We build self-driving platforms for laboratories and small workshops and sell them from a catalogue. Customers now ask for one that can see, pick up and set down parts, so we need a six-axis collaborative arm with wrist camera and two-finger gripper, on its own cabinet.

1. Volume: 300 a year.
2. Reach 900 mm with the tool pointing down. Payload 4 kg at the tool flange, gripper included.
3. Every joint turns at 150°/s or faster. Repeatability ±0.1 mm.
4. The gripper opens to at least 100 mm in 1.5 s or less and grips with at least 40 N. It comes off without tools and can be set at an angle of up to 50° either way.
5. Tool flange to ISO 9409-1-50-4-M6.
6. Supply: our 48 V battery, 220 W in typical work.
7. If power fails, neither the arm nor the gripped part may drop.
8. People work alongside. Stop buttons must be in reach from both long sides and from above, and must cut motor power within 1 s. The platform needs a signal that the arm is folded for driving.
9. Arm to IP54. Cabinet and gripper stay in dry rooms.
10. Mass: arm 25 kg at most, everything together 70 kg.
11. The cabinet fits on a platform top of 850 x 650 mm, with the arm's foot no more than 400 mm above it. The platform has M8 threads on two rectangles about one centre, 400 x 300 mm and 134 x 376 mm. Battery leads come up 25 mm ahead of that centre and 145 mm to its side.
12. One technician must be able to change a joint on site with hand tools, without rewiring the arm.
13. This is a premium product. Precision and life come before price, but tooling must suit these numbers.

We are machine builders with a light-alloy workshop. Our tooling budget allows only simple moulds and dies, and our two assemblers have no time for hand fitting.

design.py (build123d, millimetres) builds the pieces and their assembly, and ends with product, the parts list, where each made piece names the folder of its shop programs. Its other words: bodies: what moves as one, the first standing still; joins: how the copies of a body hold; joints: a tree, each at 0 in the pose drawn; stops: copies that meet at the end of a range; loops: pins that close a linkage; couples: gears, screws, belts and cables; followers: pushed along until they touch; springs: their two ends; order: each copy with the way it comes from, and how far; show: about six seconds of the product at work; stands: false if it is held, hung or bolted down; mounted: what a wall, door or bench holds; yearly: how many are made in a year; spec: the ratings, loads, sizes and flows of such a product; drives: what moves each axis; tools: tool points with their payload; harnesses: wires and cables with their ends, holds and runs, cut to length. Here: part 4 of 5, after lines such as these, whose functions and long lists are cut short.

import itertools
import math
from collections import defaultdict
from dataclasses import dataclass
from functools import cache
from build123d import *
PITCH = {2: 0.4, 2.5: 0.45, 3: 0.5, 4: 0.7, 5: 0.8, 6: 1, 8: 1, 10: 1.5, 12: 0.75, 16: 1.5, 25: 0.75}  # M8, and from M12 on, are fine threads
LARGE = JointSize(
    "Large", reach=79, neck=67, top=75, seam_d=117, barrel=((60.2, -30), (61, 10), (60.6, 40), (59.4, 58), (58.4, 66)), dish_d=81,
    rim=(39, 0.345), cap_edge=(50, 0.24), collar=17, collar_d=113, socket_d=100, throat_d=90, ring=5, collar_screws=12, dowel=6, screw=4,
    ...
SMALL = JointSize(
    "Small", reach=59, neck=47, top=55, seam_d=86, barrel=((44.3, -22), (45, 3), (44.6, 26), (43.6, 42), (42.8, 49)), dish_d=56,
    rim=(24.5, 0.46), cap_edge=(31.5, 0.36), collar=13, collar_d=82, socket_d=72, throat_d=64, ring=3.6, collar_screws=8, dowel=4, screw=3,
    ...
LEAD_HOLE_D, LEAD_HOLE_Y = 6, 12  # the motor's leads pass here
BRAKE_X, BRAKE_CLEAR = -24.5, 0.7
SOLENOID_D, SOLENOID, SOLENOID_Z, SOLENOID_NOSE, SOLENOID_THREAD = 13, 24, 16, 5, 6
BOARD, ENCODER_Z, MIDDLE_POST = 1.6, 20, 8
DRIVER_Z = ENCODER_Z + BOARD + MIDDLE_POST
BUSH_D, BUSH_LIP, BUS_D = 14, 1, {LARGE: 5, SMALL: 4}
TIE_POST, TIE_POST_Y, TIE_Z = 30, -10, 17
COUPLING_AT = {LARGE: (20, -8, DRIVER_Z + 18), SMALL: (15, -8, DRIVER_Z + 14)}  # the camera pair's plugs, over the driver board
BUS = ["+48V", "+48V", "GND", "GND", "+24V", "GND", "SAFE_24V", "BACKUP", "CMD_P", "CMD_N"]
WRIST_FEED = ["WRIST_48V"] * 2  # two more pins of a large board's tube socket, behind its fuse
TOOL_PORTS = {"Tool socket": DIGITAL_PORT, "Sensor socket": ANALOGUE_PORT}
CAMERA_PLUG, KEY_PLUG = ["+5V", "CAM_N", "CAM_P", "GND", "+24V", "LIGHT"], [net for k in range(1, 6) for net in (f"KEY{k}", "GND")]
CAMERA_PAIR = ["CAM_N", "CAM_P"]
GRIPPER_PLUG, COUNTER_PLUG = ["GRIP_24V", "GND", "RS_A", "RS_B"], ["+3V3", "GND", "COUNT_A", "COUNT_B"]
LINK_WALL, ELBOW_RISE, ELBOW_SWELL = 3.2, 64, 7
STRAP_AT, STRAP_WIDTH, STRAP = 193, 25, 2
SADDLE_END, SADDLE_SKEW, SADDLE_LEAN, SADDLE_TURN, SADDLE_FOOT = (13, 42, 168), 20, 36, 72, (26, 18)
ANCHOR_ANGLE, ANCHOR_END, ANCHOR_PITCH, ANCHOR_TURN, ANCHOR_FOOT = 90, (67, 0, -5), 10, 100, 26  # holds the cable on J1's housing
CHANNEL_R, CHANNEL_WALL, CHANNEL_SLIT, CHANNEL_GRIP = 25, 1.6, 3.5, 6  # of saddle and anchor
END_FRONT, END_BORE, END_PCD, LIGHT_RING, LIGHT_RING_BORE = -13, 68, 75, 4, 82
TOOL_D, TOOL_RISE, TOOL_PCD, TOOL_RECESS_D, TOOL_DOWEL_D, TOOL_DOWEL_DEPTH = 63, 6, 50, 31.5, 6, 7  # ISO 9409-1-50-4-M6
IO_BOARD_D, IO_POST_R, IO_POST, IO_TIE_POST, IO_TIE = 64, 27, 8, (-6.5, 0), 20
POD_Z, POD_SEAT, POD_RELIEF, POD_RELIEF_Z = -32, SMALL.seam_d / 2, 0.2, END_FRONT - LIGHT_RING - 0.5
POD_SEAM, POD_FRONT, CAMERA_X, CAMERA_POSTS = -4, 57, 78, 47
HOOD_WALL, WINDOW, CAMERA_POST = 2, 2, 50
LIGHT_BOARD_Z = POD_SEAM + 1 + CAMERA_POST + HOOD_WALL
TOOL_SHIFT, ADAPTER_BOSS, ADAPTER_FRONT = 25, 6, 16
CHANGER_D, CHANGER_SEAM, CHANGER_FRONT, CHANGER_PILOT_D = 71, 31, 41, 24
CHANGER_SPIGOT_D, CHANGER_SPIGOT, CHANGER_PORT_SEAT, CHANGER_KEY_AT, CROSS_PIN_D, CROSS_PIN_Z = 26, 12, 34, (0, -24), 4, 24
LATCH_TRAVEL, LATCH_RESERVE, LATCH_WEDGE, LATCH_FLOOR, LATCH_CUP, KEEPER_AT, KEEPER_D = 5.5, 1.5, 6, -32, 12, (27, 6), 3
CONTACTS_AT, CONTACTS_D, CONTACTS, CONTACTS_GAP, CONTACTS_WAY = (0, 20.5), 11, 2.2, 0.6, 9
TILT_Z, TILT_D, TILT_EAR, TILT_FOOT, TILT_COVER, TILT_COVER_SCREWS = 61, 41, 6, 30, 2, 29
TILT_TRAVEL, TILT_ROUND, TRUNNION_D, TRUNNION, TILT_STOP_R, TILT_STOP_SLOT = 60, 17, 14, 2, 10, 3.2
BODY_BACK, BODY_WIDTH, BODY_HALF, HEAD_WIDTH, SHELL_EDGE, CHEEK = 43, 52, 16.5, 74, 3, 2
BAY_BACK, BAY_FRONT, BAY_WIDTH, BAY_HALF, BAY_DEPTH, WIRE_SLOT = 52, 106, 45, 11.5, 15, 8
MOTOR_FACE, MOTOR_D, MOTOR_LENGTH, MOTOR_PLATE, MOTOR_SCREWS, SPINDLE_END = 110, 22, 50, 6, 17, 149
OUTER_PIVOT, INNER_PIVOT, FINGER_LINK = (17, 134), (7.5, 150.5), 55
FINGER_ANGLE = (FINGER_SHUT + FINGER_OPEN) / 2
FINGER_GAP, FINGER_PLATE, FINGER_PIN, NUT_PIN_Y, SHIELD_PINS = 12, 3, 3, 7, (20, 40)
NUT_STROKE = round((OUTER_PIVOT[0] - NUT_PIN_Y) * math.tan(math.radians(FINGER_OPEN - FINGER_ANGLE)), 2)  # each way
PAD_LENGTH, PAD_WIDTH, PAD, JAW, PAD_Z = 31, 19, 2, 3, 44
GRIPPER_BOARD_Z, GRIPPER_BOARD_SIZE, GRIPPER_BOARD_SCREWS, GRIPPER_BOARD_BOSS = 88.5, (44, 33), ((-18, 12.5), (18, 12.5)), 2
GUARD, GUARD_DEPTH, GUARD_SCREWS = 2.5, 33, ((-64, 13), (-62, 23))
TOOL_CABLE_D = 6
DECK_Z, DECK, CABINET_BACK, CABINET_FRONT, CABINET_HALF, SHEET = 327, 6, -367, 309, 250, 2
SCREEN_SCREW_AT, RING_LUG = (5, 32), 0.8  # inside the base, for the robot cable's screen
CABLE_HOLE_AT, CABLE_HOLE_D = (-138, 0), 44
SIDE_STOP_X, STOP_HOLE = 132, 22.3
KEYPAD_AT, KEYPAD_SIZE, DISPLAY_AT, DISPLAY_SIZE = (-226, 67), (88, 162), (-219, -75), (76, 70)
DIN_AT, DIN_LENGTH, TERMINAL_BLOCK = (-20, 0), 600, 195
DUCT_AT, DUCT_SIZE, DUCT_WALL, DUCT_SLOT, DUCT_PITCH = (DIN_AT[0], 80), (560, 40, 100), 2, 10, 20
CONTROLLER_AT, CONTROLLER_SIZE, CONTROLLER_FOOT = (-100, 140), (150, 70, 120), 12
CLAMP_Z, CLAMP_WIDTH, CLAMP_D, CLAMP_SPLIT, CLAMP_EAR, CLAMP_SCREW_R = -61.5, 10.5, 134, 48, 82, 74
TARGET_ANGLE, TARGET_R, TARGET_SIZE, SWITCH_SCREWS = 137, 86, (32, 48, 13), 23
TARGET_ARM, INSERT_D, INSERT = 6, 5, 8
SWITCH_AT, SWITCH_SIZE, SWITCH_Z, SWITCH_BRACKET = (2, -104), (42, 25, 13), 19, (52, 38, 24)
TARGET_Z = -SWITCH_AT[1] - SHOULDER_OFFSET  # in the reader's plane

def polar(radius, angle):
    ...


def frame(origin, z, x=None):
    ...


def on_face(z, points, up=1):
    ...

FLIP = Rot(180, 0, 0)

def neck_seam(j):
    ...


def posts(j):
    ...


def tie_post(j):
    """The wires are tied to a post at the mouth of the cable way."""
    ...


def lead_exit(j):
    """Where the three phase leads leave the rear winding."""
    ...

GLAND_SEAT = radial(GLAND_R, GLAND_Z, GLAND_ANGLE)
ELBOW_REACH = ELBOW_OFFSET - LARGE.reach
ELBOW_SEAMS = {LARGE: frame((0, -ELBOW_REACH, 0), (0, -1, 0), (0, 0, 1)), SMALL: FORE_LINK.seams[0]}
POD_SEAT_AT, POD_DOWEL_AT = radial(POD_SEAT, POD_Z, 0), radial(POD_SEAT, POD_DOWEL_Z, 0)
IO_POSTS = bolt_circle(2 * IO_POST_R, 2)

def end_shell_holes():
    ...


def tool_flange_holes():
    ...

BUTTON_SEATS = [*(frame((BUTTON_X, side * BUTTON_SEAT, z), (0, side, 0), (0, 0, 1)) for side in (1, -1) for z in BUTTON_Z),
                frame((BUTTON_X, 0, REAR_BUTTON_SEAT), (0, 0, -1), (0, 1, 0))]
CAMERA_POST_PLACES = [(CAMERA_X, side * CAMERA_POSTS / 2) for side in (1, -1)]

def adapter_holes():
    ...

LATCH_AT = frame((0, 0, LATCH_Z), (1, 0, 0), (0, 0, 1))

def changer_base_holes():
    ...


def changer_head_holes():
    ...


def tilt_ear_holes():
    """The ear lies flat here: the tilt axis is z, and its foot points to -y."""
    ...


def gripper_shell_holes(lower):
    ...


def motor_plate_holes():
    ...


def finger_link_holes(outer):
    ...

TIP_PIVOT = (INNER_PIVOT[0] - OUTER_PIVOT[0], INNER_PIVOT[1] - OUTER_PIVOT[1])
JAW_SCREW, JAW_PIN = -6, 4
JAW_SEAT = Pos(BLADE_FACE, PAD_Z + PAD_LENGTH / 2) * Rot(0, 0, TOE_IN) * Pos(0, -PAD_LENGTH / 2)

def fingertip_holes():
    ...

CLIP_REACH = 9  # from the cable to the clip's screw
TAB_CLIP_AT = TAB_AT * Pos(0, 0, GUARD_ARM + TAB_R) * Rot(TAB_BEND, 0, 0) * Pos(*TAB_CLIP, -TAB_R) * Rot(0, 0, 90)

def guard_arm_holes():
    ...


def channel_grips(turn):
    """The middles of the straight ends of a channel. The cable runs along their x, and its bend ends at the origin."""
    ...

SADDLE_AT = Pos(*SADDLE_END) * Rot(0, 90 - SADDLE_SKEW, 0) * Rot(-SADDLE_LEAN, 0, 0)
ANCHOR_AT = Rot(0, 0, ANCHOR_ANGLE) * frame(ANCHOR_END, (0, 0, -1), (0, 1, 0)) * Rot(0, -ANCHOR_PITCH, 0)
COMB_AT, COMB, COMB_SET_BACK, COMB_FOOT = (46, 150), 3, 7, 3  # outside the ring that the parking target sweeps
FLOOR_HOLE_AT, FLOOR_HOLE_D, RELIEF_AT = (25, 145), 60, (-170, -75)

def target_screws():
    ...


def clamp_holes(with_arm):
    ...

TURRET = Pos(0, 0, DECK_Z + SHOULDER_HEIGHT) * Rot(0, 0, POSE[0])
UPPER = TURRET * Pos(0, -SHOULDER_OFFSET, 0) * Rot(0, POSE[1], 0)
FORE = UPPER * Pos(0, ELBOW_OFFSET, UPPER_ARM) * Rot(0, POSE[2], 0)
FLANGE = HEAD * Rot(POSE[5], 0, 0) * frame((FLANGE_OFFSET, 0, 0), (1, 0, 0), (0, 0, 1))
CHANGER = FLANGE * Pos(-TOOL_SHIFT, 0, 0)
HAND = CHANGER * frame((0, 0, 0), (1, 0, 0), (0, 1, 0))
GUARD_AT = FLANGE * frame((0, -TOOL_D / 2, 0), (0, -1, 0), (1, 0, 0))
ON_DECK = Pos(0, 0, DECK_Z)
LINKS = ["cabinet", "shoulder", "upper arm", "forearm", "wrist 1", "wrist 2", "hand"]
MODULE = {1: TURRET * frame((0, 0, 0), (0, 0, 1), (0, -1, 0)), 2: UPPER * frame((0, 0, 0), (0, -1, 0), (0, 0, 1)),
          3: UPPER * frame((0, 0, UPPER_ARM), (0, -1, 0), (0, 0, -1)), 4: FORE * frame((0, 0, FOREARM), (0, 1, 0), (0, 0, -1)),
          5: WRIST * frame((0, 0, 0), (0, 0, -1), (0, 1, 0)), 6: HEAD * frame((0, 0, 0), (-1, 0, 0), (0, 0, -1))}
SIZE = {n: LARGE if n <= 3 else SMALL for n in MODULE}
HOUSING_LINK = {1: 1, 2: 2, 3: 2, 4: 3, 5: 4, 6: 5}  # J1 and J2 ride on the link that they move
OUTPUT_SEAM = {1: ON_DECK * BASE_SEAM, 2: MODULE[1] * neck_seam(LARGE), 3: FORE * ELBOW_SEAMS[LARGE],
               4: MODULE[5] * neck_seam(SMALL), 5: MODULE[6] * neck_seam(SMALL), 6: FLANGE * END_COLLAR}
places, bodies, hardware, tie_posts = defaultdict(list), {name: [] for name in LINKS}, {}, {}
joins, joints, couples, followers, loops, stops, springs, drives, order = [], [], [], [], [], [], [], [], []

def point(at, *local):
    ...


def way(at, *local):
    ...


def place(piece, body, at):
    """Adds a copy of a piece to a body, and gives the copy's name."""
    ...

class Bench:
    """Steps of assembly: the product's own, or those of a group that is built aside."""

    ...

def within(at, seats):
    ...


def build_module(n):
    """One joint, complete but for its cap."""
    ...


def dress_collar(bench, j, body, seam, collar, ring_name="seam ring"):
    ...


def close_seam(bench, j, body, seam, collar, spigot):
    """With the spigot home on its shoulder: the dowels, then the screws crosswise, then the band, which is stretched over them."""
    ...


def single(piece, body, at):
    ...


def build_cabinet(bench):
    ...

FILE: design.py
def build_end_module():
    body, ahead, back = LINKS[6], way(FLANGE), way(FLANGE, 0, 0, -1)
    bench, pod, lid = single("End shell", body, FLANGE), single("Pod shell", body, FLANGE), single("Tool flange", body, FLANGE)
    dress_collar(bench, SMALL, body, OUTPUT_SEAM[6], "End shell-1")
    ports = within(FLANGE, end_shell_holes()["ports"].places)
    for socket, port in zip(TOOL_PORTS, ports):
        bench.each(socket, body, [port])
    bench.each("Socket cap", body, ports)
    bench.fit("Light ring", body, FLANGE * Pos(0, 0, END_FRONT - LIGHT_RING), ahead, 40, on="End shell-1", by="glue")

    pod.each("Teach button", body, within(FLANGE, BUTTON_SEATS))
    pod.fit("Camera", body, FLANGE * Pos(CAMERA_X, 0, POD_SEAM), ahead, 90)
    pod.posts(CAMERA_POST, body, within(FLANGE, on_face(POD_SEAM + 1, CAMERA_POST_PLACES)))
    hood = pod.fit("Pod hood", body, FLANGE, ahead, 90)
    pod.fit("Light board", body, FLANGE * Pos(CAMERA_X, 0, LIGHT_BOARD_Z), ahead, 40)
    pod.screws("ISO7380", 3, 6, body, within(FLANGE, on_face(LIGHT_BOARD_Z + BOARD, CAMERA_POST_PLACES)))
    pod.fit("Pod window", body, FLANGE * Pos(0, 0, POD_FRONT - WINDOW), ahead, 20, on=hood, by="glue")
    pod.fit("Dowel 3x10", body, FLANGE * POD_DOWEL_AT * Pos(0, 0, -5), way(FLANGE, -1, 0, 0), 20, on="Pod shell-1", by="press")
    bench.take(pod, way(FLANGE, 1, 0, 0), 40)
    bench.screws("ISO4762", 4, 16, body, within(FLANGE, end_shell_holes()["pod's screws"].places), 90)

    lid.posts(IO_POST, body, within(FLANGE, tool_flange_holes()["posts"].places))
    board = single("IO board", body, IO_BOARD_AT)
    tie_posts[7], = board.posts(IO_TIE, body, within(IO_BOARD_AT, on_face(BOARD, [IO_TIE_POST])))
    board.each("Nut M3", body, within(IO_BOARD_AT, on_face(0, [IO_TIE_POST], -1)))
    lid.take(board, back, 30)
    lid.screws("ISO7380", 3, 6, body, within(IO_BOARD_AT, on_face(BOARD, IO_POSTS)))
    bench.take(lid, ahead, 110)
    bench.screws("ISO10642", 3, 12, body, within(FLANGE, tool_flange_holes()["shell"].places), 100)
    return bench


def build_gripper_body():
    """The upper shell, hung between the ears of the changer's head."""
    body, yoke, back, shell_at, holes = "gripper", "yoke", way(CHANGER, 0, 0, -1), HAND * Rot(0, 180, 0), gripper_shell_holes(False)
    bench, head, shell = single("Upper gripper shell", body, shell_at), single("Changer head", yoke, CHANGER), "Upper gripper shell-1"
    pin_at, status_at = CHANGER * changer_head_holes()["cross pin"].places[0], shell_at * holes["status"].places[0]
    head.fit("Cross pin", yoke, pin_at * Pos(0, 0, 1 - CHANGER_SPIGOT_D), way(pin_at), 60, on="Changer head-1", by="press")
    head.fit("Contact pads", yoke, CONTACTS_SEAM * Pos(0, 0, CONTACTS_GAP / 2), back, 30, on="Changer head-1", by="glue")
    bench.fit("Status window", body, status_at * Pos(0, 0, -4), way(status_at), 20, on=shell, by="glue")
    pins = bench.each("Dowel 3x10", body, [shell_at * at * Pos(0, 0, -holes["stop pins"].depth) for at in holes["stop pins"].places])
    joins.extend([pin, shell, "press"] for pin in pins)
    ears = [CHANGER * frame((0, side * BODY_WIDTH / 2, TILT_Z), (0, side, 0), (-side, 0, 0)) for side in (1, -1)]
    for ear_at in ears:
        ear = bench.fit("Tilt ear", yoke, ear_at, way(ear_at), 40)
        bench.screws("ISO10642", 6, 16, body, within(ear_at, tilt_ear_holes()["body"].places))
        bench.fit("Tilt cover", yoke, ear_at * Pos(0, 0, TILT_EAR), way(ear_at), 40)
        bench.screws("ISO7380", 2.5, 6, yoke, within(ear_at * Pos(0, 0, TILT_COVER), tilt_ear_holes()["cover"].places))
    bench.take(head, back, 40)
    bench.screws("ISO10642", 3, 16, yoke, within(CHANGER, changer_head_holes()["ears"].places))
    joints.append({"name": "tilt", "type": "hinge", "on": yoke, "moves": body, "at": point(HAND, 0, TILT_Z), "axis": way(HAND, 1, 0, 0),
                   "range": [-TILT_TRAVEL, TILT_TRAVEL], "holds_by": [ear, shell]})
    stops.extend({"joint": "tilt", "at": end, "between": [pins[0], ear]} for end in (-TILT_TRAVEL, TILT_TRAVEL))
    return bench


def build_gripper():
    body, up = "gripper", way(HAND)
    bench, casing = single("Lower gripper shell", body, HAND), build_gripper_body()
    bench.fit("Gripper board", body, GRIPPER_BOARD_AT, up, 40)
    bench.screws("ISO4762", 2.5, 5, body, within(GRIPPER_BOARD_AT, on_face(BOARD, GRIPPER_BOARD_SCREWS)), 40)

    drive, motor_at = Bench("gripper drive"), HAND * frame((0, MOTOR_FACE, 0), (0, 1, 0), (1, 0, 0))
    motor = drive.put([place("Gripper motor", body, motor_at), place("Gripper spindle", "spindle", motor_at)])
    plate_at = HAND * Pos(0, MOTOR_FACE)
    drive.fit("Motor plate", body, plate_at, way(motor_at), 60)
    drive.screws("ISO4762", 2.5, 10, body, within(plate_at, motor_plate_holes()["screws"].places), 60)
    nut = drive.fit("Drive nut", "nut", HAND * Pos(0, OUTER_PIVOT[1]), way(motor_at), 40)
    fingers = {"near": HAND, "far": HAND * Rot(0, 180, 0)}

    def link_plates(side, upper):
        z = FINGER_GAP / 2 if upper == (side == "near") else -FINGER_GAP / 2 - FINGER_PLATE
        return bench.put([place(piece, f"{side} {piece.lower()}", fingers[side] * Pos(*pivot, z) * Rot(0, 0, -FINGER_ANGLE))
                          for piece, pivot in (("Outer link", OUTER_PIVOT), ("Inner link", INNER_PIVOT))], up, 40)

    lower_plates = {side: link_plates(side, False) for side in fingers}
    bench.take(drive, up, 40)
    joints.append({"name": "grip", "type": "slide", "on": body, "moves": "nut", "at": point(HAND, 0, OUTER_PIVOT[1]),
                   "axis": way(motor_at), "range": [-NUT_STROKE, NUT_STROKE]})
    joints.append({"name": "spindle", "type": "hinge", "on": body, "moves": "spindle", "at": point(motor_at), "axis": way(motor_at)})
    couples.append({"follows": "spindle", "drive": "grip", "ratio": -360 / PITCH[6], "between": [motor[1], nut]})
    # 0.3 N m on a screw that passes on 24 % of it: 44 N at each pad.
    drives.append({"joint": "grip", "by": motor, "rated": 440, "peak": 520, "speed": 13})

    for side, at in fingers.items():
        outer, inner, tip = f"{side} outer link", f"{side} inner link", f"{side} fingertip"
        outer_at, inner_at = (at * Pos(*pivot) * Rot(0, 0, -FINGER_ANGLE) for pivot in (OUTER_PIVOT, INNER_PIVOT))
        tip_at = outer_at * Pos(0, FINGER_LINK) * Rot(0, 0, FINGER_ANGLE)
        bench.fit("Finger shield", outer, outer_at, up, 40)
        finger = Bench(f"{side} finger")
        jaw_at = tip_at * JAW_SEAT * frame((0, 0, 0), (-1, 0, 0), (0, 1, 0))
        jaw = finger.fit("Jaw plate", tip, jaw_at)
        finger.fit("Dowel 3x6", tip, jaw_at * Pos(JAW_PIN, 0, JAW - 6), way(jaw_at), 20, on=jaw, by="press")
        finger.fit("Fingertip", tip, tip_at, way(jaw_at, 0, 0, -1), 20)
        finger.screws("ISO10642", 3, 8, tip, within(tip_at, fingertip_holes()["jaw"].places))
        finger.fit("Finger pad", tip, jaw_at * Pos(0, 0, JAW), way(jaw_at), 20, on=jaw, by="glue")
        bench.take(finger, up, 40)
        for link, link_at, pair in zip((outer, inner), (outer_at, inner_at), zip(lower_plates[side], link_plates(side, True))):
            pivot, *others = (hole.position for hole in finger_link_holes(link == outer).places)
            pins = bench.put([place("Dowel 3x28", link, link_at * Pos(0, 0, -14)),
                              *(place("Dowel 3x18", link, link_at * Pos(p.X, p.Y, -9)) for p in others)], up, 50)
            joins.extend([pin, plate, "press"] for pin in pins for plate in pair)
            joints.append({"name": link, "type": "hinge", "on": body, "moves": link, "at": point(link_at), "axis": way(at)})
        bench.fit("Drive pin", "nut", at * Pos(NUT_PIN_Y, OUTER_PIVOT[1], -9), up, 50, on=nut, by="press")
        joints.append({"name": tip, "type": "hinge", "on": outer, "moves": tip, "at": point(tip_at), "axis": way(at)})
        loops.append({"between": [inner, tip], "at": point(tip_at, *TIP_PIVOT), "axis": way(at)})
        loops.append({"between": [outer, "nut"], "type": "slot", "at": point(at, NUT_PIN_Y, OUTER_PIVOT[1]),
                      "axis": way(at), "along": way(at, 1, 0, 0)})

    stops.append({"joint": "grip", "at": NUT_STROKE, "between": [nut, "Dowel 3x28-2"]})

    bench.take(casing, up, 70)
    bench.screws("ISO10642", 3, 10, body, within(HAND, gripper_shell_holes(True)["screws"].places))
    return bench


def build_tool(bench):
    body, ahead = LINKS[6], way(FLANGE)
    bench.fit("Dowel 6x12", body, FLANGE * Pos(TOOL_PCD / 2, 0, 0.25 - TOOL_DOWEL_DEPTH), ahead, 30)
    bench.fit("Adapter plate", body, FLANGE, ahead, 90)
    bench.screws("ISO4762", 6, 16, body, within(FLANGE, adapter_holes()["screws"].places), 90)
    holes, changer, latch_at = changer_base_holes(), single("Changer base", body, CHANGER), CHANGER * LATCH_AT
    changer.each("Changer inlet", body, [CHANGER_SOCKET_AT])
    changer.fit("Spring contacts", body, CONTACTS_SEAM * FLIP * Pos(0, 0, CONTACTS_GAP / 2), ahead, 20, on="Changer base-1", by="glue")
    spring = changer.fit("Latch spring", body, latch_at * Pos(0, 0, LATCH_FLOOR), way(latch_at), 80)
    latch = changer.fit("Changer latch", "latch", latch_at, way(latch_at), 80)
    for pin, at in (("Dowel 3x14", Pos(*KEEPER_AT, ADAPTER_FRONT + 0.5)), ("Dowel 4x12", Pos(*CHANGER_KEY_AT, CHANGER_SEAM - holes["key"].depth))):
        changer.fit(pin, body, CHANGER * at, ahead, 30, on="Changer base-1", by="press")
    bench.take(changer, ahead, 90)
    bench.screws("ISO4762", 6, 16, body, within(CHANGER, holes["screws"].places), 90)
    bench.take(build_gripper(), ahead, 60, aside={latch: way(latch_at, 0, 0, -LATCH_TRAVEL)})
    springs.append({"copy": spring, "from": [body, point(latch_at, 0, 0, LATCH_FLOOR)],
                    "to": ["latch", point(latch_at, 0, 0, LATCH_FLOOR + LATCH_TRAVEL + LATCH_CUP)]})
    joints.append({"name": "latch", "type": "slide", "on": body, "moves": "latch", "at": point(latch_at), "axis": way(latch_at),
                   "range": [-LATCH_TRAVEL, 0]})
    joints.append({"name": "tool change", "type": "slide", "on": body, "moves": "yoke", "at": point(CHANGER, 0, 0, CROSS_PIN_Z), "axis": ahead,
                   "range": [0, CHANGER_SPIGOT], "after": {"latch": -LATCH_TRAVEL}, "comes_out": True, "holds_by": [latch, "Cross pin-1"]})
    stops.append({"joint": "latch", "at": 0, "between": [latch, "Cross pin-1"]})
    stops.append({"joint": "latch", "at": -LATCH_TRAVEL, "between": [latch, "Changer base-1"]})
    bench.each("Tool plug", body, [CHANGER_SOCKET_AT])
    guard = single("Guard arm", body, GUARD_AT)
    guard.fit("Cable guard", body, GUARD_AT * Pos(0, 0, -GUARD), way(GUARD_AT, 0, 0, -1), 40)
    guard.screws("ISO4762", 4, 6, body, within(GUARD_AT, on_face(-GUARD, GUARD_SCREWS, -1)), 50)
    bench.take(guard, way(GUARD_AT), 60)
    bench.screws("ISO7380", 3, 8, body, within(GUARD_AT, guard_arm_holes()["adapter"].places))
    bench.each("Cable clip", body, [CLIP_AT])
    bench.screws("ISO7380", 3, 6, body, [CLIP_AT * Pos(0, CLIP_REACH, 2.4)])


def build_target(bench):
    body, clamp_at = LINKS[2], MODULE[2] * Rot(0, 0, CLAMP_SPLIT)
    target = single("Target clamp", body, clamp_at)
    target.each("Parking target", body, [MODULE[2] * Rot(0, 0, TARGET_ANGLE) * Pos(TARGET_R, 0, TARGET_Z)])
    target.screws("ISO7380", 4, 25, body, [clamp_at * at * Pos(0, 0, TARGET_SIZE[2]) for at in target_screws()])
    target.each("Nut M4", body, [clamp_at * at * Pos(0, 0, -TARGET_ARM) * FLIP for at in target_screws()])
    bench.take(target, path=[way(clamp_at, 0, 45, 0), way(MODULE[2], 0, 250, 0)])
    back_at, ears = clamp_at * Rot(0, 0, 180), clamp_holes(False)[0].places
    back = single("Clamp back", body, back_at)
    joins.extend([insert, "Clamp back-1", "press"] for insert in back.each("Threaded insert", body, within(back_at, ears)))
    bench.take(back, path=[way(clamp_at, 0, 0, -9), way(clamp_at, 0, -120, 0)])
    bench.screws("ISO4762", 4, 20, body, within(clamp_at, ears))
    joins.extend([half, "Large housing-2", "clamp"] for half in ("Target clamp-1", "Clamp back-1"))

def build_robot():
    bench = Bench(steps=order)
    build_cabinet(bench)
    modules = {n: build_module(n) for n in MODULE}
    necks = {n: MODULE[n] * neck_seam(SIZE[n]) for n in MODULE}

    def into(stand, group, j, body, seam, collar, spigot, ring_name="seam ring"):
        """The incoming group brings the spigot."""
        dress_collar(stand, j, body, seam, collar, ring_name)
        stand.take(group, way(seam), 60)
        close_seam(stand, j, body, seam, collar, spigot)

    def onto(group, j, body, seam, collar, spigot, ring_name="seam ring"):
        """The incoming group brings the collar."""
        dress_collar(group, j, body, seam, collar, ring_name)
        bench.take(group, way(seam, 0, 0, -1), 60)
        close_seam(bench, j, body, seam, collar, spigot)

    into(modules[1], modules[2], LARGE, LINKS[1], necks[1], "Large housing-1", "Large output flange-2")
    into(bench, modules[1], LARGE, LINKS[0], OUTPUT_SEAM[1], "Base-1", "Large output flange-1")
    into(bench, single("Upper arm", LINKS[2], UPPER), LARGE, LINKS[2], necks[2], "Large housing-2", "Upper arm-1", "link ring")
    onto(modules[3], LARGE, LINKS[2], necks[3], "Large housing-3", "Upper arm-1", "link ring")
    onto(single("Elbow", LINKS[3], FORE), LARGE, LINKS[3], OUTPUT_SEAM[3], "Elbow-1", "Large output flange-3")
    into(bench, single("Forearm", LINKS[3], FORE), SMALL, LINKS[3], FORE * ELBOW_SEAMS[SMALL], "Elbow-1", "Forearm-1", "link ring")
    onto(modules[4], SMALL, LINKS[3], necks[4], "Small housing-1", "Forearm-1", "link ring")
    onto(modules[5], SMALL, LINKS[4], necks[5], "Small housing-2", "Small output flange-1")
    onto(modules[6], SMALL, LINKS[5], necks[6], "Small housing-3", "Small output flange-2")
    bench.take(build_end_module(), way(FLANGE), 60)
    close_seam(bench, SMALL, LINKS[6], OUTPUT_SEAM[6], "End shell-1", "Small output flange-3")

    for n, at in MODULE.items():
        j, body, lid = SIZE[n], LINKS[HOUSING_LINK[n]], Bench(f"cap {n}")
        shell = lid.fit(f"{j.name} cap", body, at)
        lid.fit(f"{j.name} cap gasket", body, at, way(at, 0, 0, -1), 60, on=shell, by="glue")
        bench.take(lid, way(at), 70)
        bench.each("Sealing washer", body, within(at, on_face(j.well, posts(j))))
        bench.screws("ISO4762", 3, 8, body, within(at, on_face(j.well + 1, posts(j))))
    build_tool(bench)
    build_target(bench)
    # The strap closes with hook and loop
    bench.fit("Cable strap", LINKS[3], FORE * Pos(0, 0, STRAP_AT) * Rot(0, 0, 120), on="Forearm-1", by="tie", in_place="wound")
    bench.fit("Strap saddle", LINKS[3], FORE, way(FORE, 0, 1, 0), 30, on="Cable strap-1", by="sew")
    bench.fit("Cable anchor", LINKS[1], TURRET, way(TURRET * ANCHOR_AT, 0, 1, 0), 30, on="Large housing-1", by="glue")


IO_BOARD_AT = FLANGE * Pos(0, 0, END_FRONT - 1.2 - IO_POST) * FLIP
GRIPPER_BOARD_AT = HAND * Pos(0, GRIPPER_BOARD_Z, GRIPPER_BOARD_BOSS - BAY_DEPTH)
CLIP_AT = GUARD_AT * TAB_CLIP_AT
CHANGER_SOCKET_AT, CONTACTS_SEAM = CHANGER * changer_base_holes()["socket"].places[0], CHANGER * Pos(*CONTACTS_AT, CHANGER_SEAM)
RAIL_UNITS = {"Arm converter": -273, "Backup cell": -235, "Terminal block": -125, "Breaker": -15, "Safety contactor": 19, "Precharge unit": 62,
              "Safety relay": 116, "Brake chopper": 177, "Gripper converter": 234}
build_robot()
joints.sort(key=lambda joint: (not joint["name"].startswith("J"), joint["name"] not in ("latch", "tool change")))
drives.sort(key=lambda drive: drive["joint"].startswith("brake"))


# ======== Wiring
# +48V         platform battery, 10 A breaker, safety contactor, precharge unit, then the bus to the three half bridges on each of the six driver
#              boards: 5 A as a rule, on two wires a pole. The contactor closes on 4.7 ohm (10 A), which fills the bus's 2740 uF in 0.07 s and is
#              bridged after 0.3 s; the bridge opens with SAFE_24V at every stop. The thinner wrist bus lies behind a 4 A fuse on J3's board. The
#              large motors take 11 A rms (15 for seconds) on 15 A plugs, the small ones 4.2 (5.7) on 10 A plugs. On the arm's side of the contactor
#              a chopper burns what they return above 55 V.
# +24V         arm converter, 2.5 A, behind the breaker: tool sockets (limited to 1.5 A), camera and lights 0.15 A, and the drivers' logic, 0.6 A,
#              while +48V is off: 2.25 A at most.
# GRIP_24V     gripper converter, 2.5 A, on +48V, so that a stop cuts it: over the outside cable, 1 A, and up to 1.8 A as the gripper grips.
# CONTROL_24V  the controller's own output, limited to 3 A; the controller lies behind the breaker. No tool hangs on it: panel 0.3 A, safety relay
#              0.15 A, contactor 0.4 A and SAFE_24V 0.8 A: 1.65 A at most.
# SAFE_24V     CONTROL_24V through the safety relay's two delayed contacts in series: the precharge unit, 0.05 A, and the six brake solenoids (0.6 A
#              each to pull in, one after the other; then their drivers fall back to 0.6 W).
# BACKUP       3.6 V cell in the cabinet: keeps each joint's turn counter awake.
# FOLDED       the controller's relay contact, led to the platform: closed only while parking switch and encoders show the whole arm folded.
# +12V and +3V3 are made on each driver board for gate drivers and controller; +5V on each encoder board, and on the IO board for the camera.
# Stop         the three buttons lie in series on the safety relay's two channels. It tells the controller at once, which slows the drives down;
#              after 0.5 s it opens the contactor and SAFE_24V, so the brakes fall whatever the processors do. Only the release key, wired through
#              the contactor's mirror contact, resets it.
# Data         fieldbus and camera (single-pair Ethernet) each have a twisted pair without a jacket in the bus's bundle; the arm's metal screens
#              them, and from the base on the robot cable's screen does. The camera's pair parts at a plug under every cap, as the bus does.
#              At J6 they twist by 2750 degrees a metre, where such wires bear 4400. Each RS-485 transceiver has a TVS array at its board's socket.
harnesses = []
BUS_COLOURS = ["red", "red", "black", "black", "orange", "black", "violet", "white", "green", "yellow"]
CORE_COLOURS = ["brown", "blue", "white", "black", "grey", "pink", "green", "yellow", "violet", "red", "orange"]
# Pins and leads of IEC 61076-2-104 connectors, by their number of pins and in the order of their nets: with 3 and 4 the supply lies on 1, 0 V on 3
M8_LEADS = {3: {1: "brown", 4: "black", 3: "blue"}, 4: {1: "brown", 3: "blue", 2: "white", 4: "black"},
            8: dict(enumerate(("white", "brown", "green", "yellow", "grey", "pink", "blue", "red"), 1))}
TERMINALS = Pos(RAIL_UNITS["Terminal block"], DIN_AT[1], DECK + 35)
# The terminal block's ways; those of one net are bridged
ROBOT_CORES = [*BUS, "SCREEN", *CAMERA_PAIR]
SIGNALS = [*GRIPPER_PLUG[2:], "PARK_A", "PARK_B", "SPARE_A", "SPARE_B", "AUX_A", "AUX_B", "PANEL_A", "PANEL_B", "STOPPING"]
STOP_WAYS = [*SIGNALS[-3:], "CONTROL_24V", "GND", "CONTROL_24V", "GND", "GND"]
WAYS = [*ROBOT_CORES, "SCREEN", *GRIPPER_PLUG[:2], *SIGNALS, *STOP_WAYS[3:], "FUSED", "+48V", "GND", "SAFE_24V", "GND", "FUSED", "GND"]
TERMINAL_PITCH = TERMINAL_BLOCK / len(WAYS)
JOINED = {**{n: f"@joint {n}" for n in MODULE}, 7: "@end shell"}  # the step that brings each joint; 7 is the end module


def socket_on(board, number, **more):
    return {"board": board, "ref": f"J{number}", **more}


def end_on(copy, by, at, where, out, row=None, **more):
    return {"on": copy, "by": by, "at": point(at, *where), "out": way(at, *out), **({"row": way(at, *row)} if row else {}), **more}


def terminals(nets, side, pick=0):
    """Ferrules in the ways that carry these nets in a row: the platform's side is +y, the robot's -y."""
    first = [k for k in range(len(WAYS)) if WAYS[k:k + len(nets)] == nets][pick]
    return end_on("Terminal block-1", "ferrule", TERMINALS, ((first + (len(nets) - len(WAYS)) / 2) * TERMINAL_PITCH, side * 26, 0),
                  (0, 0, 1), (1, 0, 0), pitch=TERMINAL_PITCH)


def taped(copy, at, along):
    return {"by": "tape", "on": copy, "at": list(at), "along": list(along)}


def track(at, *points):
    return [point(at, *p) for p in points]


def wires_between(a, b, nets, size, amps, first=1):
    return [[net, f"{a}.{first + k}", f"{b}.{k + 1}", f"{size} {CORE_COLOURS[k]} PTFE", amps] for k, net in enumerate(nets)]


def socket_leads(a, nets, amps):
    """The leads that an M8 panel socket comes with."""
    return [[net, f"{a}.{k + 1}", f"socket.{pin}", f"AWG26 {colour} PTFE", amps]
            for k, (net, (pin, colour)) in enumerate(zip(nets, M8_LEADS[len(nets)].items()))]


def cable_between(a, b, nets, kind, d, amps, leads=None):
    """leads: the pins and colours of a standard plug at the first end."""
    cores = (leads or dict(enumerate(CORE_COLOURS, 1))).items()
    return [{"kind": f"{len(nets)}x{kind}", "d": d, "from": a, "to": b,
             "cores": [[net, str(pin), str(k + 1), colour, amps] for k, (net, (pin, colour)) in enumerate(zip(nets, cores))]}]


def harness(name, after, ends, runs, **more):
    harnesses.append({"name": name, **({"after": after} if after else {}), "ends": ends, "runs": runs, **more})


def of_joint(n, piece):
    return f"{SIZE[n].name} {piece}-{(n - 1) % 3 + 1}"


def bush_hold(n):
    at = MODULE[n] * Pos(0, 0, SIZE[n].floor + DRIVER_Z + BOARD)
    return {"by": of_joint(n, "wire bush"), "at": point(at), "along": way(at)}


def post_hold(n, d, angle, z=TIE_Z):
    """A tie on the post of joint n; 7 is the end module."""
    foot = MODULE[n] * Pos(*tie_post(SIZE[n]), SIZE[n].floor) if n in MODULE else IO_BOARD_AT * Pos(*IO_TIE_POST, BOARD)
    return {"tie": tie_posts[n], "at": point(foot, *polar(3 + d / 2, angle), z), "along": way(foot)}


def through_tube(n):
    return track(MODULE[n], (0, 0, SIZE[n].floor + 10), (0, 0, -SIZE[n].reach))


def through_neck(n):
    j = SIZE[n]
    return track(MODULE[n], (j.channel[0] + 6, -3, j.floor - 2))


def bus_way(n, by_tube):
    """From a driver board's socket over its hold and out of the joint: the hold, the run up to it, and the way beyond."""
    j, floor = SIZE[n], MODULE[n] * Pos(0, 0, SIZE[n].floor)
    if by_tube:
        return bush_hold(n), [TUBE_TAIL, point(floor, 0, -7, DRIVER_Z + 12)], through_tube(n)
    return post_hold(n, BUS_D[j], 40) | {"after": tie_posts[n]}, [NECK_TAIL[j]], through_neck(n)


def bus_wires(a, b, n):
    """The bus that feeds joint n and all beyond it."""
    sizes = ["AWG18" if n <= 3 else "AWG22"] * 4 + ["AWG24"] * 3 + ["AWG28"] * 3
    amps = [(4, 3.5, 2.5, 1.5, 1, 0.5, 0)[n - 1]] * 4 + [2.25 if n in MODULE else 1.65] * 2 + [0.6 * (n in MODULE), 0.01 * (n in MODULE)] + [0.05] * 2
    wires = [[net, f"{a}.{k + 1}", f"{b}.{k + 1}", f"{sizes[k]} {BUS_COLOURS[k]} PTFE flex" + " twisted pair" * net.startswith("CMD"), amps[k]]
             for k, net in enumerate(BUS)]
    for k, net in enumerate(WRIST_FEED if n == 4 else ()):
        wires[k][:2] = f"{net}>{BUS[k]}", f"{a}.{len(BUS) + k + 1}"
    return [wire for wire in wires if wire[-1]]


def camera_pair(a, b, first_a=1, first_b=1):
    return [[net, f"{a}.{first_a + k}", f"{b}.{first_b + k}", f"AWG30 {colour} PTFE flex twisted pair", 0.02]
            for k, (net, colour) in enumerate(zip(CAMERA_PAIR, ("blue", "grey")))]


def camera_plug(n, by_tube, mate):
    """One half of the coupling under joint n's cap; its wires come from the tube or from the neck."""
    at = MODULE[n] * Pos(0, 0, SIZE[n].floor) * Pos(COUPLING_AT[SIZE[n]])
    return {"by": "PicoBlade 2", "at": point(at), "out": way(at, -1 if by_tube else 1, 0, 0), "row": way(at, 0, 1, 0), "mates": mate,
            "body": LINKS[HOUSING_LINK[n]], "after": JOINED[7]}


def twisted(*run):
    return {"via": list(run), "cover": "twisted"}


def bus_name(n):
    return "Robot cable" if n == 1 else f"Bus to joint {n}" if n in MODULE else "Bus to end module"


def wire_joints():
    for n, at in MODULE.items():
        j, board = SIZE[n], of_joint(n, "driver board")
        motor = end_on(f"{j.name} winding-{2 * ((n - 1) % 3) + 1}", "lead", at, lead_exit(j), (1, 0, 0), (0, 1, 0), pitch=1.8)
        harness(f"Motor {n}", board, {"motor": motor, "driver": socket_on(board, 3, fitted_in_place=True)},
                [["motor", MOTOR_LEAD, point(at, j.channel[0] + 3.5, LEAD_HOLE_Y, j.floor + 15), "driver"]],
                wires=wires_between("driver", "motor", "UVW", "AWG16" if j is LARGE else "AWG20", j.amps[0]))
        coil = end_on(f"Solenoid-{n}", "lead", at, (BRAKE_X, SOLENOID_D / 2, j.floor + SOLENOID_Z + SOLENOID - 4), (0, 1, 0), (1, 0, 0), pitch=1.5)
        harness(f"Brake {n}", board, {"coil": coil, "driver": socket_on(board, 4)}, [["coil", BRAKE_LEAD, "driver"]],
                wires=wires_between("driver", "coil", ["SAFE_24V", "BRAKE"], "AWG28", 0.12))
    for n, length in BUS_LENGTHS.items():
        before, leaves_by_tube, enters_by_tube = n - 1, n > 3, n == 2
        ends = {"out": socket_on(of_joint(before, "driver board"), 2 - leaves_by_tube, fitted_in_place=leaves_by_tube, keyed="label"),
                "in": socket_on(of_joint(n, "driver board"), 2 - enters_by_tube, fitted_in_place=enters_by_tube)
                if n in MODULE else socket_on("IO board-1", 1)}
        first, lead, leaving = bus_way(before, leaves_by_tube)
        last, tail, arriving = bus_way(n, enters_by_tube) if n in MODULE else (post_hold(n, 2.4, -5, IO_TIE - 1), [IO_TAIL], [])
        crossing = ["first", length, *leaving, *(ELBOW_WAY if n == 4 else []), *arriving[::-1], "last"]
        ends["camera out"] = camera_plug(before, leaves_by_tube, f"{bus_name(before)}.camera in")
        ends["camera in"] = camera_plug(n, enters_by_tube, f"{bus_name(n + 1)}.camera out") if n in MODULE else socket_on("IO board-1", 6)
        # Each length comes with one joint, and is led into the other as the two are put together.
        for late in (ends["out"], first) if n in (2, 7) else (ends["in"], last):
            late.setdefault("after", JOINED[n])
        harness(bus_name(n), of_joint(n if enters_by_tube else before, "wire bush") if n in MODULE else "Nut M3-1", ends,
                [["out", *lead, "first"], {"via": crossing, **({"cover": "ties"} if n in (3, 4) else {})}, ["last", *tail, "in"],
                 twisted("camera out", CAMERA_TAILS[SIZE[before]][leaves_by_tube], "first"),
                 twisted("last", CAMERA_TAILS[SIZE[n]][enters_by_tube] if n in MODULE else IO_CAMERA_TAIL, "camera in")],
                holds={"first": first, "last": last}, wires=bus_wires("out", "in", n) + camera_pair("camera out", "camera in"))

    gland, (bush, tail, tube), screen = ON_DECK * GLAND_SEAT, bus_way(1, True), ROBOT_CORES.index("SCREEN") + 1
    wires = [*bus_wires("jacket", "in", 1), ["SCREEN", f"jacket.{screen}", "screen.1", "0.5 mm2 brown", 0.01],
             *camera_pair("jacket", "camera in", screen + 1)]
    sizes = ["0.75 mm2"] * 4 + ["0.25 mm2"] * 3 + [""] * 3 + ["0.5 mm2"] + [""] * 2
    cores = [[net, str(k + 1), str(k + 1), f"{kind.replace(' mm2', '').split()[1]} {sizes[k]}".strip(), amps]
             for k, (net, _, _, kind, amps) in enumerate(wires)]
    harness(bus_name(1), "Screen screw-1",
            {"in": socket_on(of_joint(1, "driver board"), 1, fitted_in_place=True, after=JOINED[1]),
             "camera in": camera_plug(1, True, f"{bus_name(2)}.camera out"),
             "screen": end_on("Screen screw-1", "ring M4", ON_DECK, (*SCREEN_SCREW_AT, 0), (0, -1, 0), (0, 0, 1)),
             "jacket": {"by": "strip", "at": point(gland, 0, 0, -28), "along": way(gland)}, "block": terminals(ROBOT_CORES, -1)},
            [["in", *tail, "bush", BASE_LEAD, *tube, point(gland, 3, 0, -60), "jacket"], twisted("camera in", CAMERA_TAILS[LARGE][True], "bush"),
             ["screen", 70, "jacket"], ["jacket", 36, "gland", 365, [*CABLE_HOLE_AT, DECK_Z - 3], [-175, -15, 200], "block"]],
            holds={"gland": {"by": "Cable gland-1", "at": point(gland, 0, 0, 8), "along": way(gland)}, "bush": bush | {"after": JOINED[1]}},
            wires=wires,
            cables=[{"kind": f"{len(cores)}x0.14 screened robot cable with two twisted pairs and drain wire", "d": 10,
                     "from": "block", "to": "jacket", "cores": cores}])


def wire_hand():
    for k, (name, (socket, nets), at) in enumerate(zip(("Digital socket", "Analogue socket"), TOOL_PORTS.items(),
                                                       within(FLANGE, end_shell_holes()["ports"].places))):
        harness(name, f"{socket}-1",
                {"socket": end_on(f"{socket}-1", "lead", at, (0, 0, -8), (0, 0, -1), (0, 1, 0), pitch=0.8),
                 "board": socket_on("IO board-1", 2 + k, fitted_in_place=True)},
                [["socket", 64, *track(FLANGE, *SOCKET_LOOPS[k]), "board"]], wires=socket_leads("board", nets, 0.5))

    ends = {"camera": end_on("Camera-1", "lead", FLANGE, (CAMERA_X - 4, 0, POD_SEAM), (0, 0, -1), (0, 1, 0), pitch=1),
            "light": socket_on("Light board-1", 1),
            "vision": socket_on("IO board-1", 4, fitted_in_place=True), "keys": socket_on("IO board-1", 5, fitted_in_place=True)}
    wires = [wire for wire in wires_between("vision", "camera", CAMERA_PLUG[:4], "AWG28", 0.3) if wire[0] not in CAMERA_PAIR]
    wires += camera_pair("vision", "camera", 2, 2) + wires_between("vision", "light", CAMERA_PLUG[4:], "AWG28", 0.05, 5)
    for k, at in enumerate(within(FLANGE, BUTTON_SEATS)):
        ends[f"key{k + 1}"] = end_on(f"Teach button-{k + 1}", "solder", at, (0, 0, -11), (0, 0, -1), (1, 0, 0), pitch=3)
        wires += wires_between("keys", f"key{k + 1}", KEY_PLUG[2 * k:2 * k + 2], "AWG30", 0.01, 2 * k + 1)
    holds = {name: {"at": point(FLANGE, x, 0, POD_Z), "along": way(FLANGE, 1, 0, 0)} for name, x in (("pod", POD_SEAT + 12), ("shell", POD_SEAT - 8))}
    vision, keys = (["shell", 62, *track(FLANGE, (16, 4 * side, -40), (20, 18 * side, -40), (27, 12 * side, -29)), plug]
                    for plug, side in (("vision", 0.7), ("keys", -1)))
    runs = [["pod", 21, "shell"], twisted(*vision), keys,
            twisted("pod", 36, "camera"), ["pod", 128, *track(FLANGE, (62, 0, -15), (62, 0, 5), (72, 18, 10), (84, 17, 20), (72, 16, 30)), "light"],
            *(["pod", 40, f"key{k + 1}"] for k in range(5))]
    harness("Pod", "Pod shell-1", ends, runs, holds=holds, wires=wires)

    inlet = end_on("Changer inlet-1", "lead", CHANGER_SOCKET_AT, (0, 0, -8), (0, 0, -1), (0, 1, 0), pitch=0.9)
    pins, pads = (end_on(copy, "solder", CONTACTS_SEAM, (0, 0, side * (CONTACTS + CONTACTS_GAP / 2)), (0, 0, side), (1, 0, 0), pitch=1.3)
                  for copy, side in (("Spring contacts-1", -1), ("Contact pads-1", 1)))
    harness("Changer", "Spring contacts-1", {"socket": inlet, "contacts": pins}, [["socket", 9, "contacts"]],
            wires=socket_leads("contacts", GRIPPER_PLUG, 1))
    harness("Gripper supply", "@changer head",
            {"pads": pads | {"by": "lead"}, "board": socket_on("Gripper board-1", 1, fitted_in_place=True, after="@upper gripper shell")},
            [["pads", 70, *track(HAND, (10, 38, 0), (0, BAY_BACK - 4, 0), (-10, 57, -6), (-12, 64, -8)), "board"]],
            wires=wires_between("board", "pads", GRIPPER_PLUG, "AWG26", 1))
    for name, socket, x, nets, size, amps in (("Gripper motor", 2, 7, ["MOTOR_A", "MOTOR_B"], "AWG26", 1.5),
                                              ("Gripper counter", 3, 3, COUNTER_PLUG, "AWG30", 0.01)):
        harness(name, "@gripper drive",
                {"motor": end_on("Gripper motor-1", "lead", HAND, (x, MOTOR_FACE - MOTOR_LENGTH, x - 7), (0, -1, 0), (0, 0, 1), pitch=1),
                 "board": socket_on("Gripper board-1", socket)},
                [["motor", 32, *track(HAND, (x + 4, 55, x - 11), (x / 2 + 9.5, 64, -9)), "board"]],
                wires=wires_between("board", "motor", nets, size, amps))


def through_duct(start, end, lane):
    """A run that is dressed through the slots next to its two ends, and lies in a lane of its own between them."""
    y, z = DUCT_AT[1] + (lane % 3 - 1) * 10, DECK + 9 + lane // 3 * 8

    def lead(at):
        slot, rise = DUCT_AT[0] + DUCT_PITCH * round((at[0] - DUCT_AT[0]) / DUCT_PITCH), min(max(at[2] + 35, 70), DUCT_SIZE[2] - 2)
        return [[*at[:2], rise], [slot, DUCT_AT[1] + math.copysign(DUCT_SIZE[1] / 2 + 5, at[1] - DUCT_AT[1]), rise], [slot, y, rise], [slot, y, z]]

    points = [*lead(start["at"]), *reversed(lead(end["at"]))]
    length = sum(map(math.dist, [start["at"], *points], [*points, end["at"]])) - 30  # less what the bends cut off
    return {"via": ["from", 5 * round(length / 5), *points, "to"], "in": "Wiring duct-1", "dressed": True}


def wire_cabinet():
    up, across, (hole_x, hole_y), lanes = (0, 0, 1), (1, 0, 0), FLOOR_HOLE_AT, itertools.count()

    def platform(x):
        return {"by": "open", "at": [hole_x + x, hole_y, 1], "out": list(up)}

    def clamp_of(unit, x, side):
        at = Pos(RAIL_UNITS[unit], DIN_AT[1], DECK + (53.2 if unit in ("Breaker", "Backup cell") else 40.6 if "converter" in unit else 70))
        return end_on(f"{unit}-1", "ferrule", at, (x, side * 33, 0), up, across, pitch=TERMINAL_PITCH)

    def link(name, start, end, *wires, jumper=None):
        """Neighbours are joined by a jumper of the given length; all else goes through the duct."""
        harness(name, "Gripper converter-1", {"from": start, "to": end}, [["from", jumper, "to"] if jumper else through_duct(start, end, next(lanes))],
                wires=[[net, f"from.{k + 1}", f"to.{k + 1}", size, amps] for k, (net, size, amps) in enumerate(wires)])

    def to_block(name, start, side, *wires, pick=0, jumper=None):
        link(name, start, terminals([net for net, *_ in wires], side, pick), *wires, jumper=jumper)

    def both_poles(net, size, colour, amps):
        return (net, f"{size} mm2 {colour}", amps), ("GND", f"{size} mm2 black", amps)

    to_block("Battery minus", platform(-5), 1, *[("GND", "1.5 mm2 black", 5)] * 2)
    link("Battery plus", platform(15), clamp_of("Breaker", 0, 1), ("BATTERY", "2.5 mm2 red", 10))
    to_block("Fused supply", clamp_of("Breaker", 0, -1), -1, ("FUSED", "2.5 mm2 red", 10), pick=1, jumper=65)
    to_block("Contactor supply", clamp_of("Safety contactor", -16, -1), -1, ("FUSED", "2.5 mm2 red", 10), jumper=150)
    link("Switched supply", clamp_of("Safety contactor", 0, 1), clamp_of("Precharge unit", -14, 1), ("SWITCHED", "2.5 mm2 red", 10), jumper=55)
    to_block("Motor supply", clamp_of("Precharge unit", -3, 1), 1, *[("+48V", "1.5 mm2 red", 5)] * 2)
    to_block("Precharge control", clamp_of("Precharge unit", 11, 1), 1, *both_poles("SAFE_24V", 0.5, "violet", 0.05))
    to_block("Chopper", clamp_of("Brake chopper", 0, 1), 1, *both_poles("+48V", 1.5, "red", 3), pick=1)
    to_block("Arm converter input", clamp_of("Arm converter", -10, 1), 1, *both_poles("FUSED", 1.5, "red", 1.3))
    to_block("Arm supply", clamp_of("Arm converter", 10, 1), 1, *both_poles("+24V", 0.5, "orange", 2.25))
    link("Gripper converter input", clamp_of("Gripper converter", 0, -1), clamp_of("Brake chopper", 0, -1), *both_poles("+48V", 1.5, "red", 1), jumper=120)
    to_block("Gripper converter output", clamp_of("Gripper converter", 0, 1), 1, *both_poles("GRIP_24V", 0.5, "brown", 1.8))
    to_block("Brake supply", clamp_of("Safety relay", 0, 1), 1, ("SAFE_24V", "0.5 mm2 violet", 0.8))
    to_block("Backup", clamp_of("Backup cell", 4, 1), 1, ("BACKUP", "0.5 mm2 white", 0.01))
    to_block("Backup return", clamp_of("Backup cell", -4, 1), 1, ("GND", "0.5 mm2 black", 0.01), pick=5)
    for name, x, plug, nets, kind, d, amps in (
            ("Fieldbus cable", -62, "3.81 3", ROBOT_CORES[8:11], "0.25 screened twisted pair with drain", 5, 0.05),
            ("Camera extension", -40, "3.81 4", [*CAMERA_PAIR, "SCREEN"], "0.14 screened twisted pair with drain", 4, 0.02),
            ("Signal cable", 0, "3.81 12", SIGNALS, "0.14 screened cable", 7, 0.05),
            ("Control supply", 38, "3.81 2", ["CONTROL_24V", "GND"], "0.5 cable", 5.5, 3),
            ("Controller input", 60, "5.08 2", ["GND", "FUSED"], "1.5 cable", 6.5, 2)):
        socket = end_on("Controller-1", f"pluggable {plug}", Pos(*CONTROLLER_AT, DECK), (x, 0, CONTROLLER_SIZE[2]), up, across)
        harness(name, "Duct cover-1", {"controller": socket, "block": terminals(nets, 1)}, [["controller", 300, "block"]],
                cables=cable_between("controller", "block", nets, kind, d, amps))
    contact = end_on("Controller-1", "pluggable 3.81 2", Pos(*CONTROLLER_AT, DECK), (50, 18, CONTROLLER_SIZE[2]), up, across)
    harness("Parking signal", "Duct cover-1", {"controller": contact, "platform": platform(-18)},
            [["controller", 270, [hole_x - 46, hole_y + 6, 180], [hole_x - 18, hole_y, 130], "platform"]],
            cables=cable_between("controller", "platform", ["FOLDED_A", "FOLDED_B"], "0.25 cable", 4.5, 0.05))

    ends = {"block": terminals(STOP_WAYS, -1), "coils": clamp_of("Safety contactor", 6, -1), "relay": clamp_of("Safety relay", 0, -1),
            "panel": end_on("Operator panel-1", "pluggable 3.81 10", ON_DECK, (KEYPAD_AT[0], -60, -32), (0, 0, -1), (0, 1, 0))}
    for k, (name, side) in enumerate((("near", -1), ("far", 1))):
        ends[name] = end_on(f"Stop contacts-{k + 1}", "ferrule", Pos(), (SIDE_STOP_X, side * (CABINET_HALF - 35), DECK_Z / 2 - 20),
                            (0, 0, -1), across, pitch=6)
    holds = {name: taped("Floor plate-1", (x, -110, DECK + 5), across) for name, x in (("rear", -110), ("middle", -10), ("front", 70))}
    wires = [[net, f"block.{k + 1}", to, f"0.5 mm2 {CORE_COLOURS[k]}", 1.35 if to == "relay.1" else 0.3]
             for k, (net, to) in enumerate(zip(STOP_WAYS, ("panel.1", "panel.2", "relay.3", "panel.3", "panel.4", "relay.1", "relay.2", "coils.3")))]
    chains = {"RESET": ["relay.10", "panel.9", "panel.10", "coils.4", "coils.5", "relay.11"]}
    for k, channel in enumerate("AB"):
        chains[f"STOP_{channel}"] = [f"relay.{4 + 2 * k}", *(f"{button}.{first + 2 * k + pin}" for button, first in (("panel", 5), ("near", 1), ("far", 1))
                                                             for pin in (0, 1)), f"relay.{5 + 2 * k}"]
        chains[f"COIL_{channel}"] = [f"relay.{8 + k}", f"coils.{1 + k}"]
    wires += [[f"{name}{step + 1}", a, b, "0.5 mm2 yellow", 0.2]
              for name, chain in chains.items() for step, (a, b) in enumerate(zip(chain[::2], chain[1::2]))]
    runs = [["panel", 350, "rear", 105, "middle", 85, "front", 210, "near"], ["front", 690, [270, -70, 12], [295, 0, 12], [270, 115, 12], "far"],
            ["block", 150, "rear"], ["coils", 160, "middle"], ["relay", 155, "front"]]
    harness("Stop circuit", "Vent panel-2", ends, [{"via": run, "cover": "ties"} for run in runs], holds=holds, wires=wires)


def wire_outside():
    x, y = CABLE_HOLE_AT
    clip, relief = (at * Pos(0, 0, TOOL_CABLE_D / 2 + 1.2) for at in (CLIP_AT, Pos(*RELIEF_AT, DECK)))
    mouth, strap = within(FORE * SADDLE_AT, channel_grips(SADDLE_TURN))
    shoulder, anchor = within(TURRET * ANCHOR_AT, channel_grips(ANCHOR_TURN))
    in_saddle, in_anchor = (round(math.radians(turn) * CHANNEL_R + CHANNEL_GRIP, 1) for turn in (SADDLE_TURN, ANCHOR_TURN))
    plug = {"on": "Changer inlet-1", "drawn": "Tool plug-1", "by": "M8 4",
            "at": point(CHANGER_SOCKET_AT, 0, 24, 11.5), "out": way(CHANGER_SOCKET_AT, 0, 1, 0)}
    holds = {name: {"by": copy, "at": point(at), "along": way(at, 1, 0, 0)} for name, copy, at in (
        ("clip", "Cable clip-2", clip), ("mouth", "Strap saddle-1", mouth), ("strap", "Strap saddle-1", strap),
        ("shoulder", "Cable anchor-1", shoulder), ("anchor", "Cable anchor-1", anchor), ("relief", "Cable clip-1", relief))}
    # Three free lengths follow the whole travel: a loop for J4 to J6, a bow for J2 and J3, and for J1 an arch that draws on a reserve under the deck.
    # The wrist's loop hangs wide, so that it can wind round J5 and J6 to the ends of their travel
    run = ["plug", 135, *track(FLANGE, (24, 34, 25), (35, 5, 23), (31, -24, 16), (18, -38, 20)),
           "clip", 880, point(clip, 25, 0), [580, 275, 1005], [545, 330, 905], [465, 355, 860], [365, 350, 900], [300, 275, 950], point(mouth, -25, 0),
           "mouth", in_saddle,
           "strap", 700, point(strap, 25, 0), [100, 95, 850], [10, 110, 750], [-80, 110, 650], [-115, 85, 550], point(shoulder, -25, 0),
           "shoulder", in_anchor,
           "anchor", 1150, [-100, -30, 465], [-155, -5, 400], [x - 8, y - 4, DECK_Z],
           [-150, -15, 240], [-100, -110, 150], [-170, -200, 180], [-260, -160, 190], [-285, -90, 100], [-230, -75, 15],
           "relief", 250, [-115, -80, 55], [-125, -55, 145], "block"]
    harness("Gripper cable", None, {"plug": plug, "block": terminals(GRIPPER_PLUG, -1)}, [run], holds=holds,
            cables=cable_between("plug", "block", GRIPPER_PLUG, "0.25 robot cable", TOOL_CABLE_D, 1, M8_LEADS[4]))

    reader = end_on("Parking switch-1", "lead", ON_DECK * Pos(*SWITCH_AT), (-SWITCH_SIZE[0] / 2, -SWITCH_SIZE[2] / 2, SWITCH_Z + 12), (-1, 0, 0))
    harness("Parking switch", None, {"switch": reader, "block": terminals(["PARK_A", "PARK_B"], -1)},
            [["switch", 515, [-98, -90, 381], [-120, -40, 361], [x + 6, y - 14, DECK_Z], [-90, -60, 200], "block"]],
            cables=cable_between("switch", "block", ["PARK_A", "PARK_B"], "0.25 cable", 4.5, 0.05))

    def round_base(radius, height, *angles):
        return track(ON_DECK, *((*polar(radius, angle), height) for angle in angles))

    coupling, spare = {"by": "M8 3", "at": [-64, -99, DECK_Z + 6]}, ["SPARE_A", "SPARE_B"]
    leads = {pin: M8_LEADS[3][pin] for pin in (1, 3)}
    harness("Spare lead", None, {"block": terminals(spare, -1), "plug": {**coupling, "out": [1, 0, 0], "mates": "Spare extension.plug"}},
            [["plug", 805, *round_base(96, 4, -90, -45, 0, 45, 90, 135), [x + 8, y + 13, DECK_Z], [-80, -20, 200], "block"]],
            cables=cable_between("plug", "block", spare, "0.25 white cable", 4.5, 0.05, leads))
    harness("Spare extension", None,
            {"plug": {**coupling, "out": [-1, 0, 0], "mates": "Spare lead.plug"},
             "tip": {"by": "open", "at": [10, -94, DECK_Z + 10], "out": [1, 0, 0]}},
            [["plug", 560, [-118, -55, DECK_Z + 32], [-75, 45, DECK_Z + 42], *round_base(92, 14, 80, 40, 0, -45), "tip"]],
            cables=cable_between("plug", "tip", spare, "0.25 white cable", 4.5, 0.05, leads))
    harness("Fixture lead", None,
            {"block": terminals(["AUX_A", "AUX_B"], -1), "tip": {"by": "open", "at": [293, -194, DECK_Z + 3], "out": [-0.3, 0.95, 0]}},
            [["tip", 470, *track(ON_DECK, (245, -40, 4), (192, -30, 4), (125, 45, 4), (65, 110, 4)), "comb", 700,
              *track(ON_DECK, (45, 190, 4), (5, 200, 4), (-45, 145, 4), (-100, 70, 6)), [x - 4, y + 15, DECK_Z], [-70, 0, 200], "block"]],
            holds={"comb": taped("Cable comb-1", (COMB_AT[0] + COMB_SET_BACK + 3, COMB_AT[1], DECK_Z + 3), (0, 1, 0))},
            cables=cable_between("tip", "block", ["AUX_A", "AUX_B"], "0.25 grey cable", 5, 0.05))


MOTOR_LEAD, BRAKE_LEAD, BASE_LEAD, TUBE_TAIL, NECK_TAIL, IO_TAIL = 60, 15, 200, 34, {LARGE: 28, SMALL: 25}, 11.5
BUS_LENGTHS = {2: 164, 3: 383, 4: 527, 5: 119, 6: 119, 7: 116}  # from hold to hold, by the joint that each feeds; 7 is the end module
CAMERA_TAILS, IO_CAMERA_TAIL = {LARGE: (50, 35), SMALL: (40, 27)}, 18  # to the coupling, from the post and from the bush
ELBOW_WAY = track(FORE, (0, -ELBOW_REACH + 20, 0), (0, 0, ELBOW_RISE))
SOCKET_LOOPS = (((4, 15, -41), (16, 18, -36), (10, 27, -29)), ((-14, 12, -41), (-24, 6, -35), (-22, 19, -29)))  # slack for plugging in the IO board
wire_joints()
wire_hand()
wire_cabinet()
wire_outside()

# ======== Pieces
CAST, ALLOY, STAINLESS, STEEL_SHEET = "aluminium A356", "aluminium 6061-T6", "stainless steel 304", "steel DC01"
TEMPERED, HARD_ALLOY, HARD_STRIP = "alloy steel 42CrMo4", "aluminium 7075-T6", "stainless spring steel 301"
DARK, SILVER, WHITE, BRIGHT = "#434446 paint", "#c9cbcd paint", "#d2d5d8 paint", "aluminium"
OPERATOR_PANEL = "operator panel 24 V with display, key switch, three keys and two-channel stop button"
SOLENOID_UNIT = "tubular push solenoid 13 x 24, M6 nose, 24 V 0.6 W holding; 40 ohm, pulls in with 0.6 A for 0.1 s, 1.5 N at 3.4 mm"
SPINDLE_UNIT = "planetary gear motor 22 mm with two-channel encoder, 24 V 25 W, 0.3 N m at 800 rpm, with thrust bearing and lead screw M6x1"
STEADY_UNIT, SCALE_UNIT = "shielded ball bearing 6703-ZZ, 17 x 23 x 4", "axial nonius encoder ring 34 mm, 32 and 31 pole pairs, on a steel hub"
STOP_UNIT, HINGE_UNIT = "emergency stop button 22 mm, 40 mm head, twist release, 2 NC, low build", "surface hinge 50 x 57, zinc, M5"
DUCT_UNIT = "slotted wiring duct {1} x {2} with cover, {0} long".format(*DUCT_SIZE)
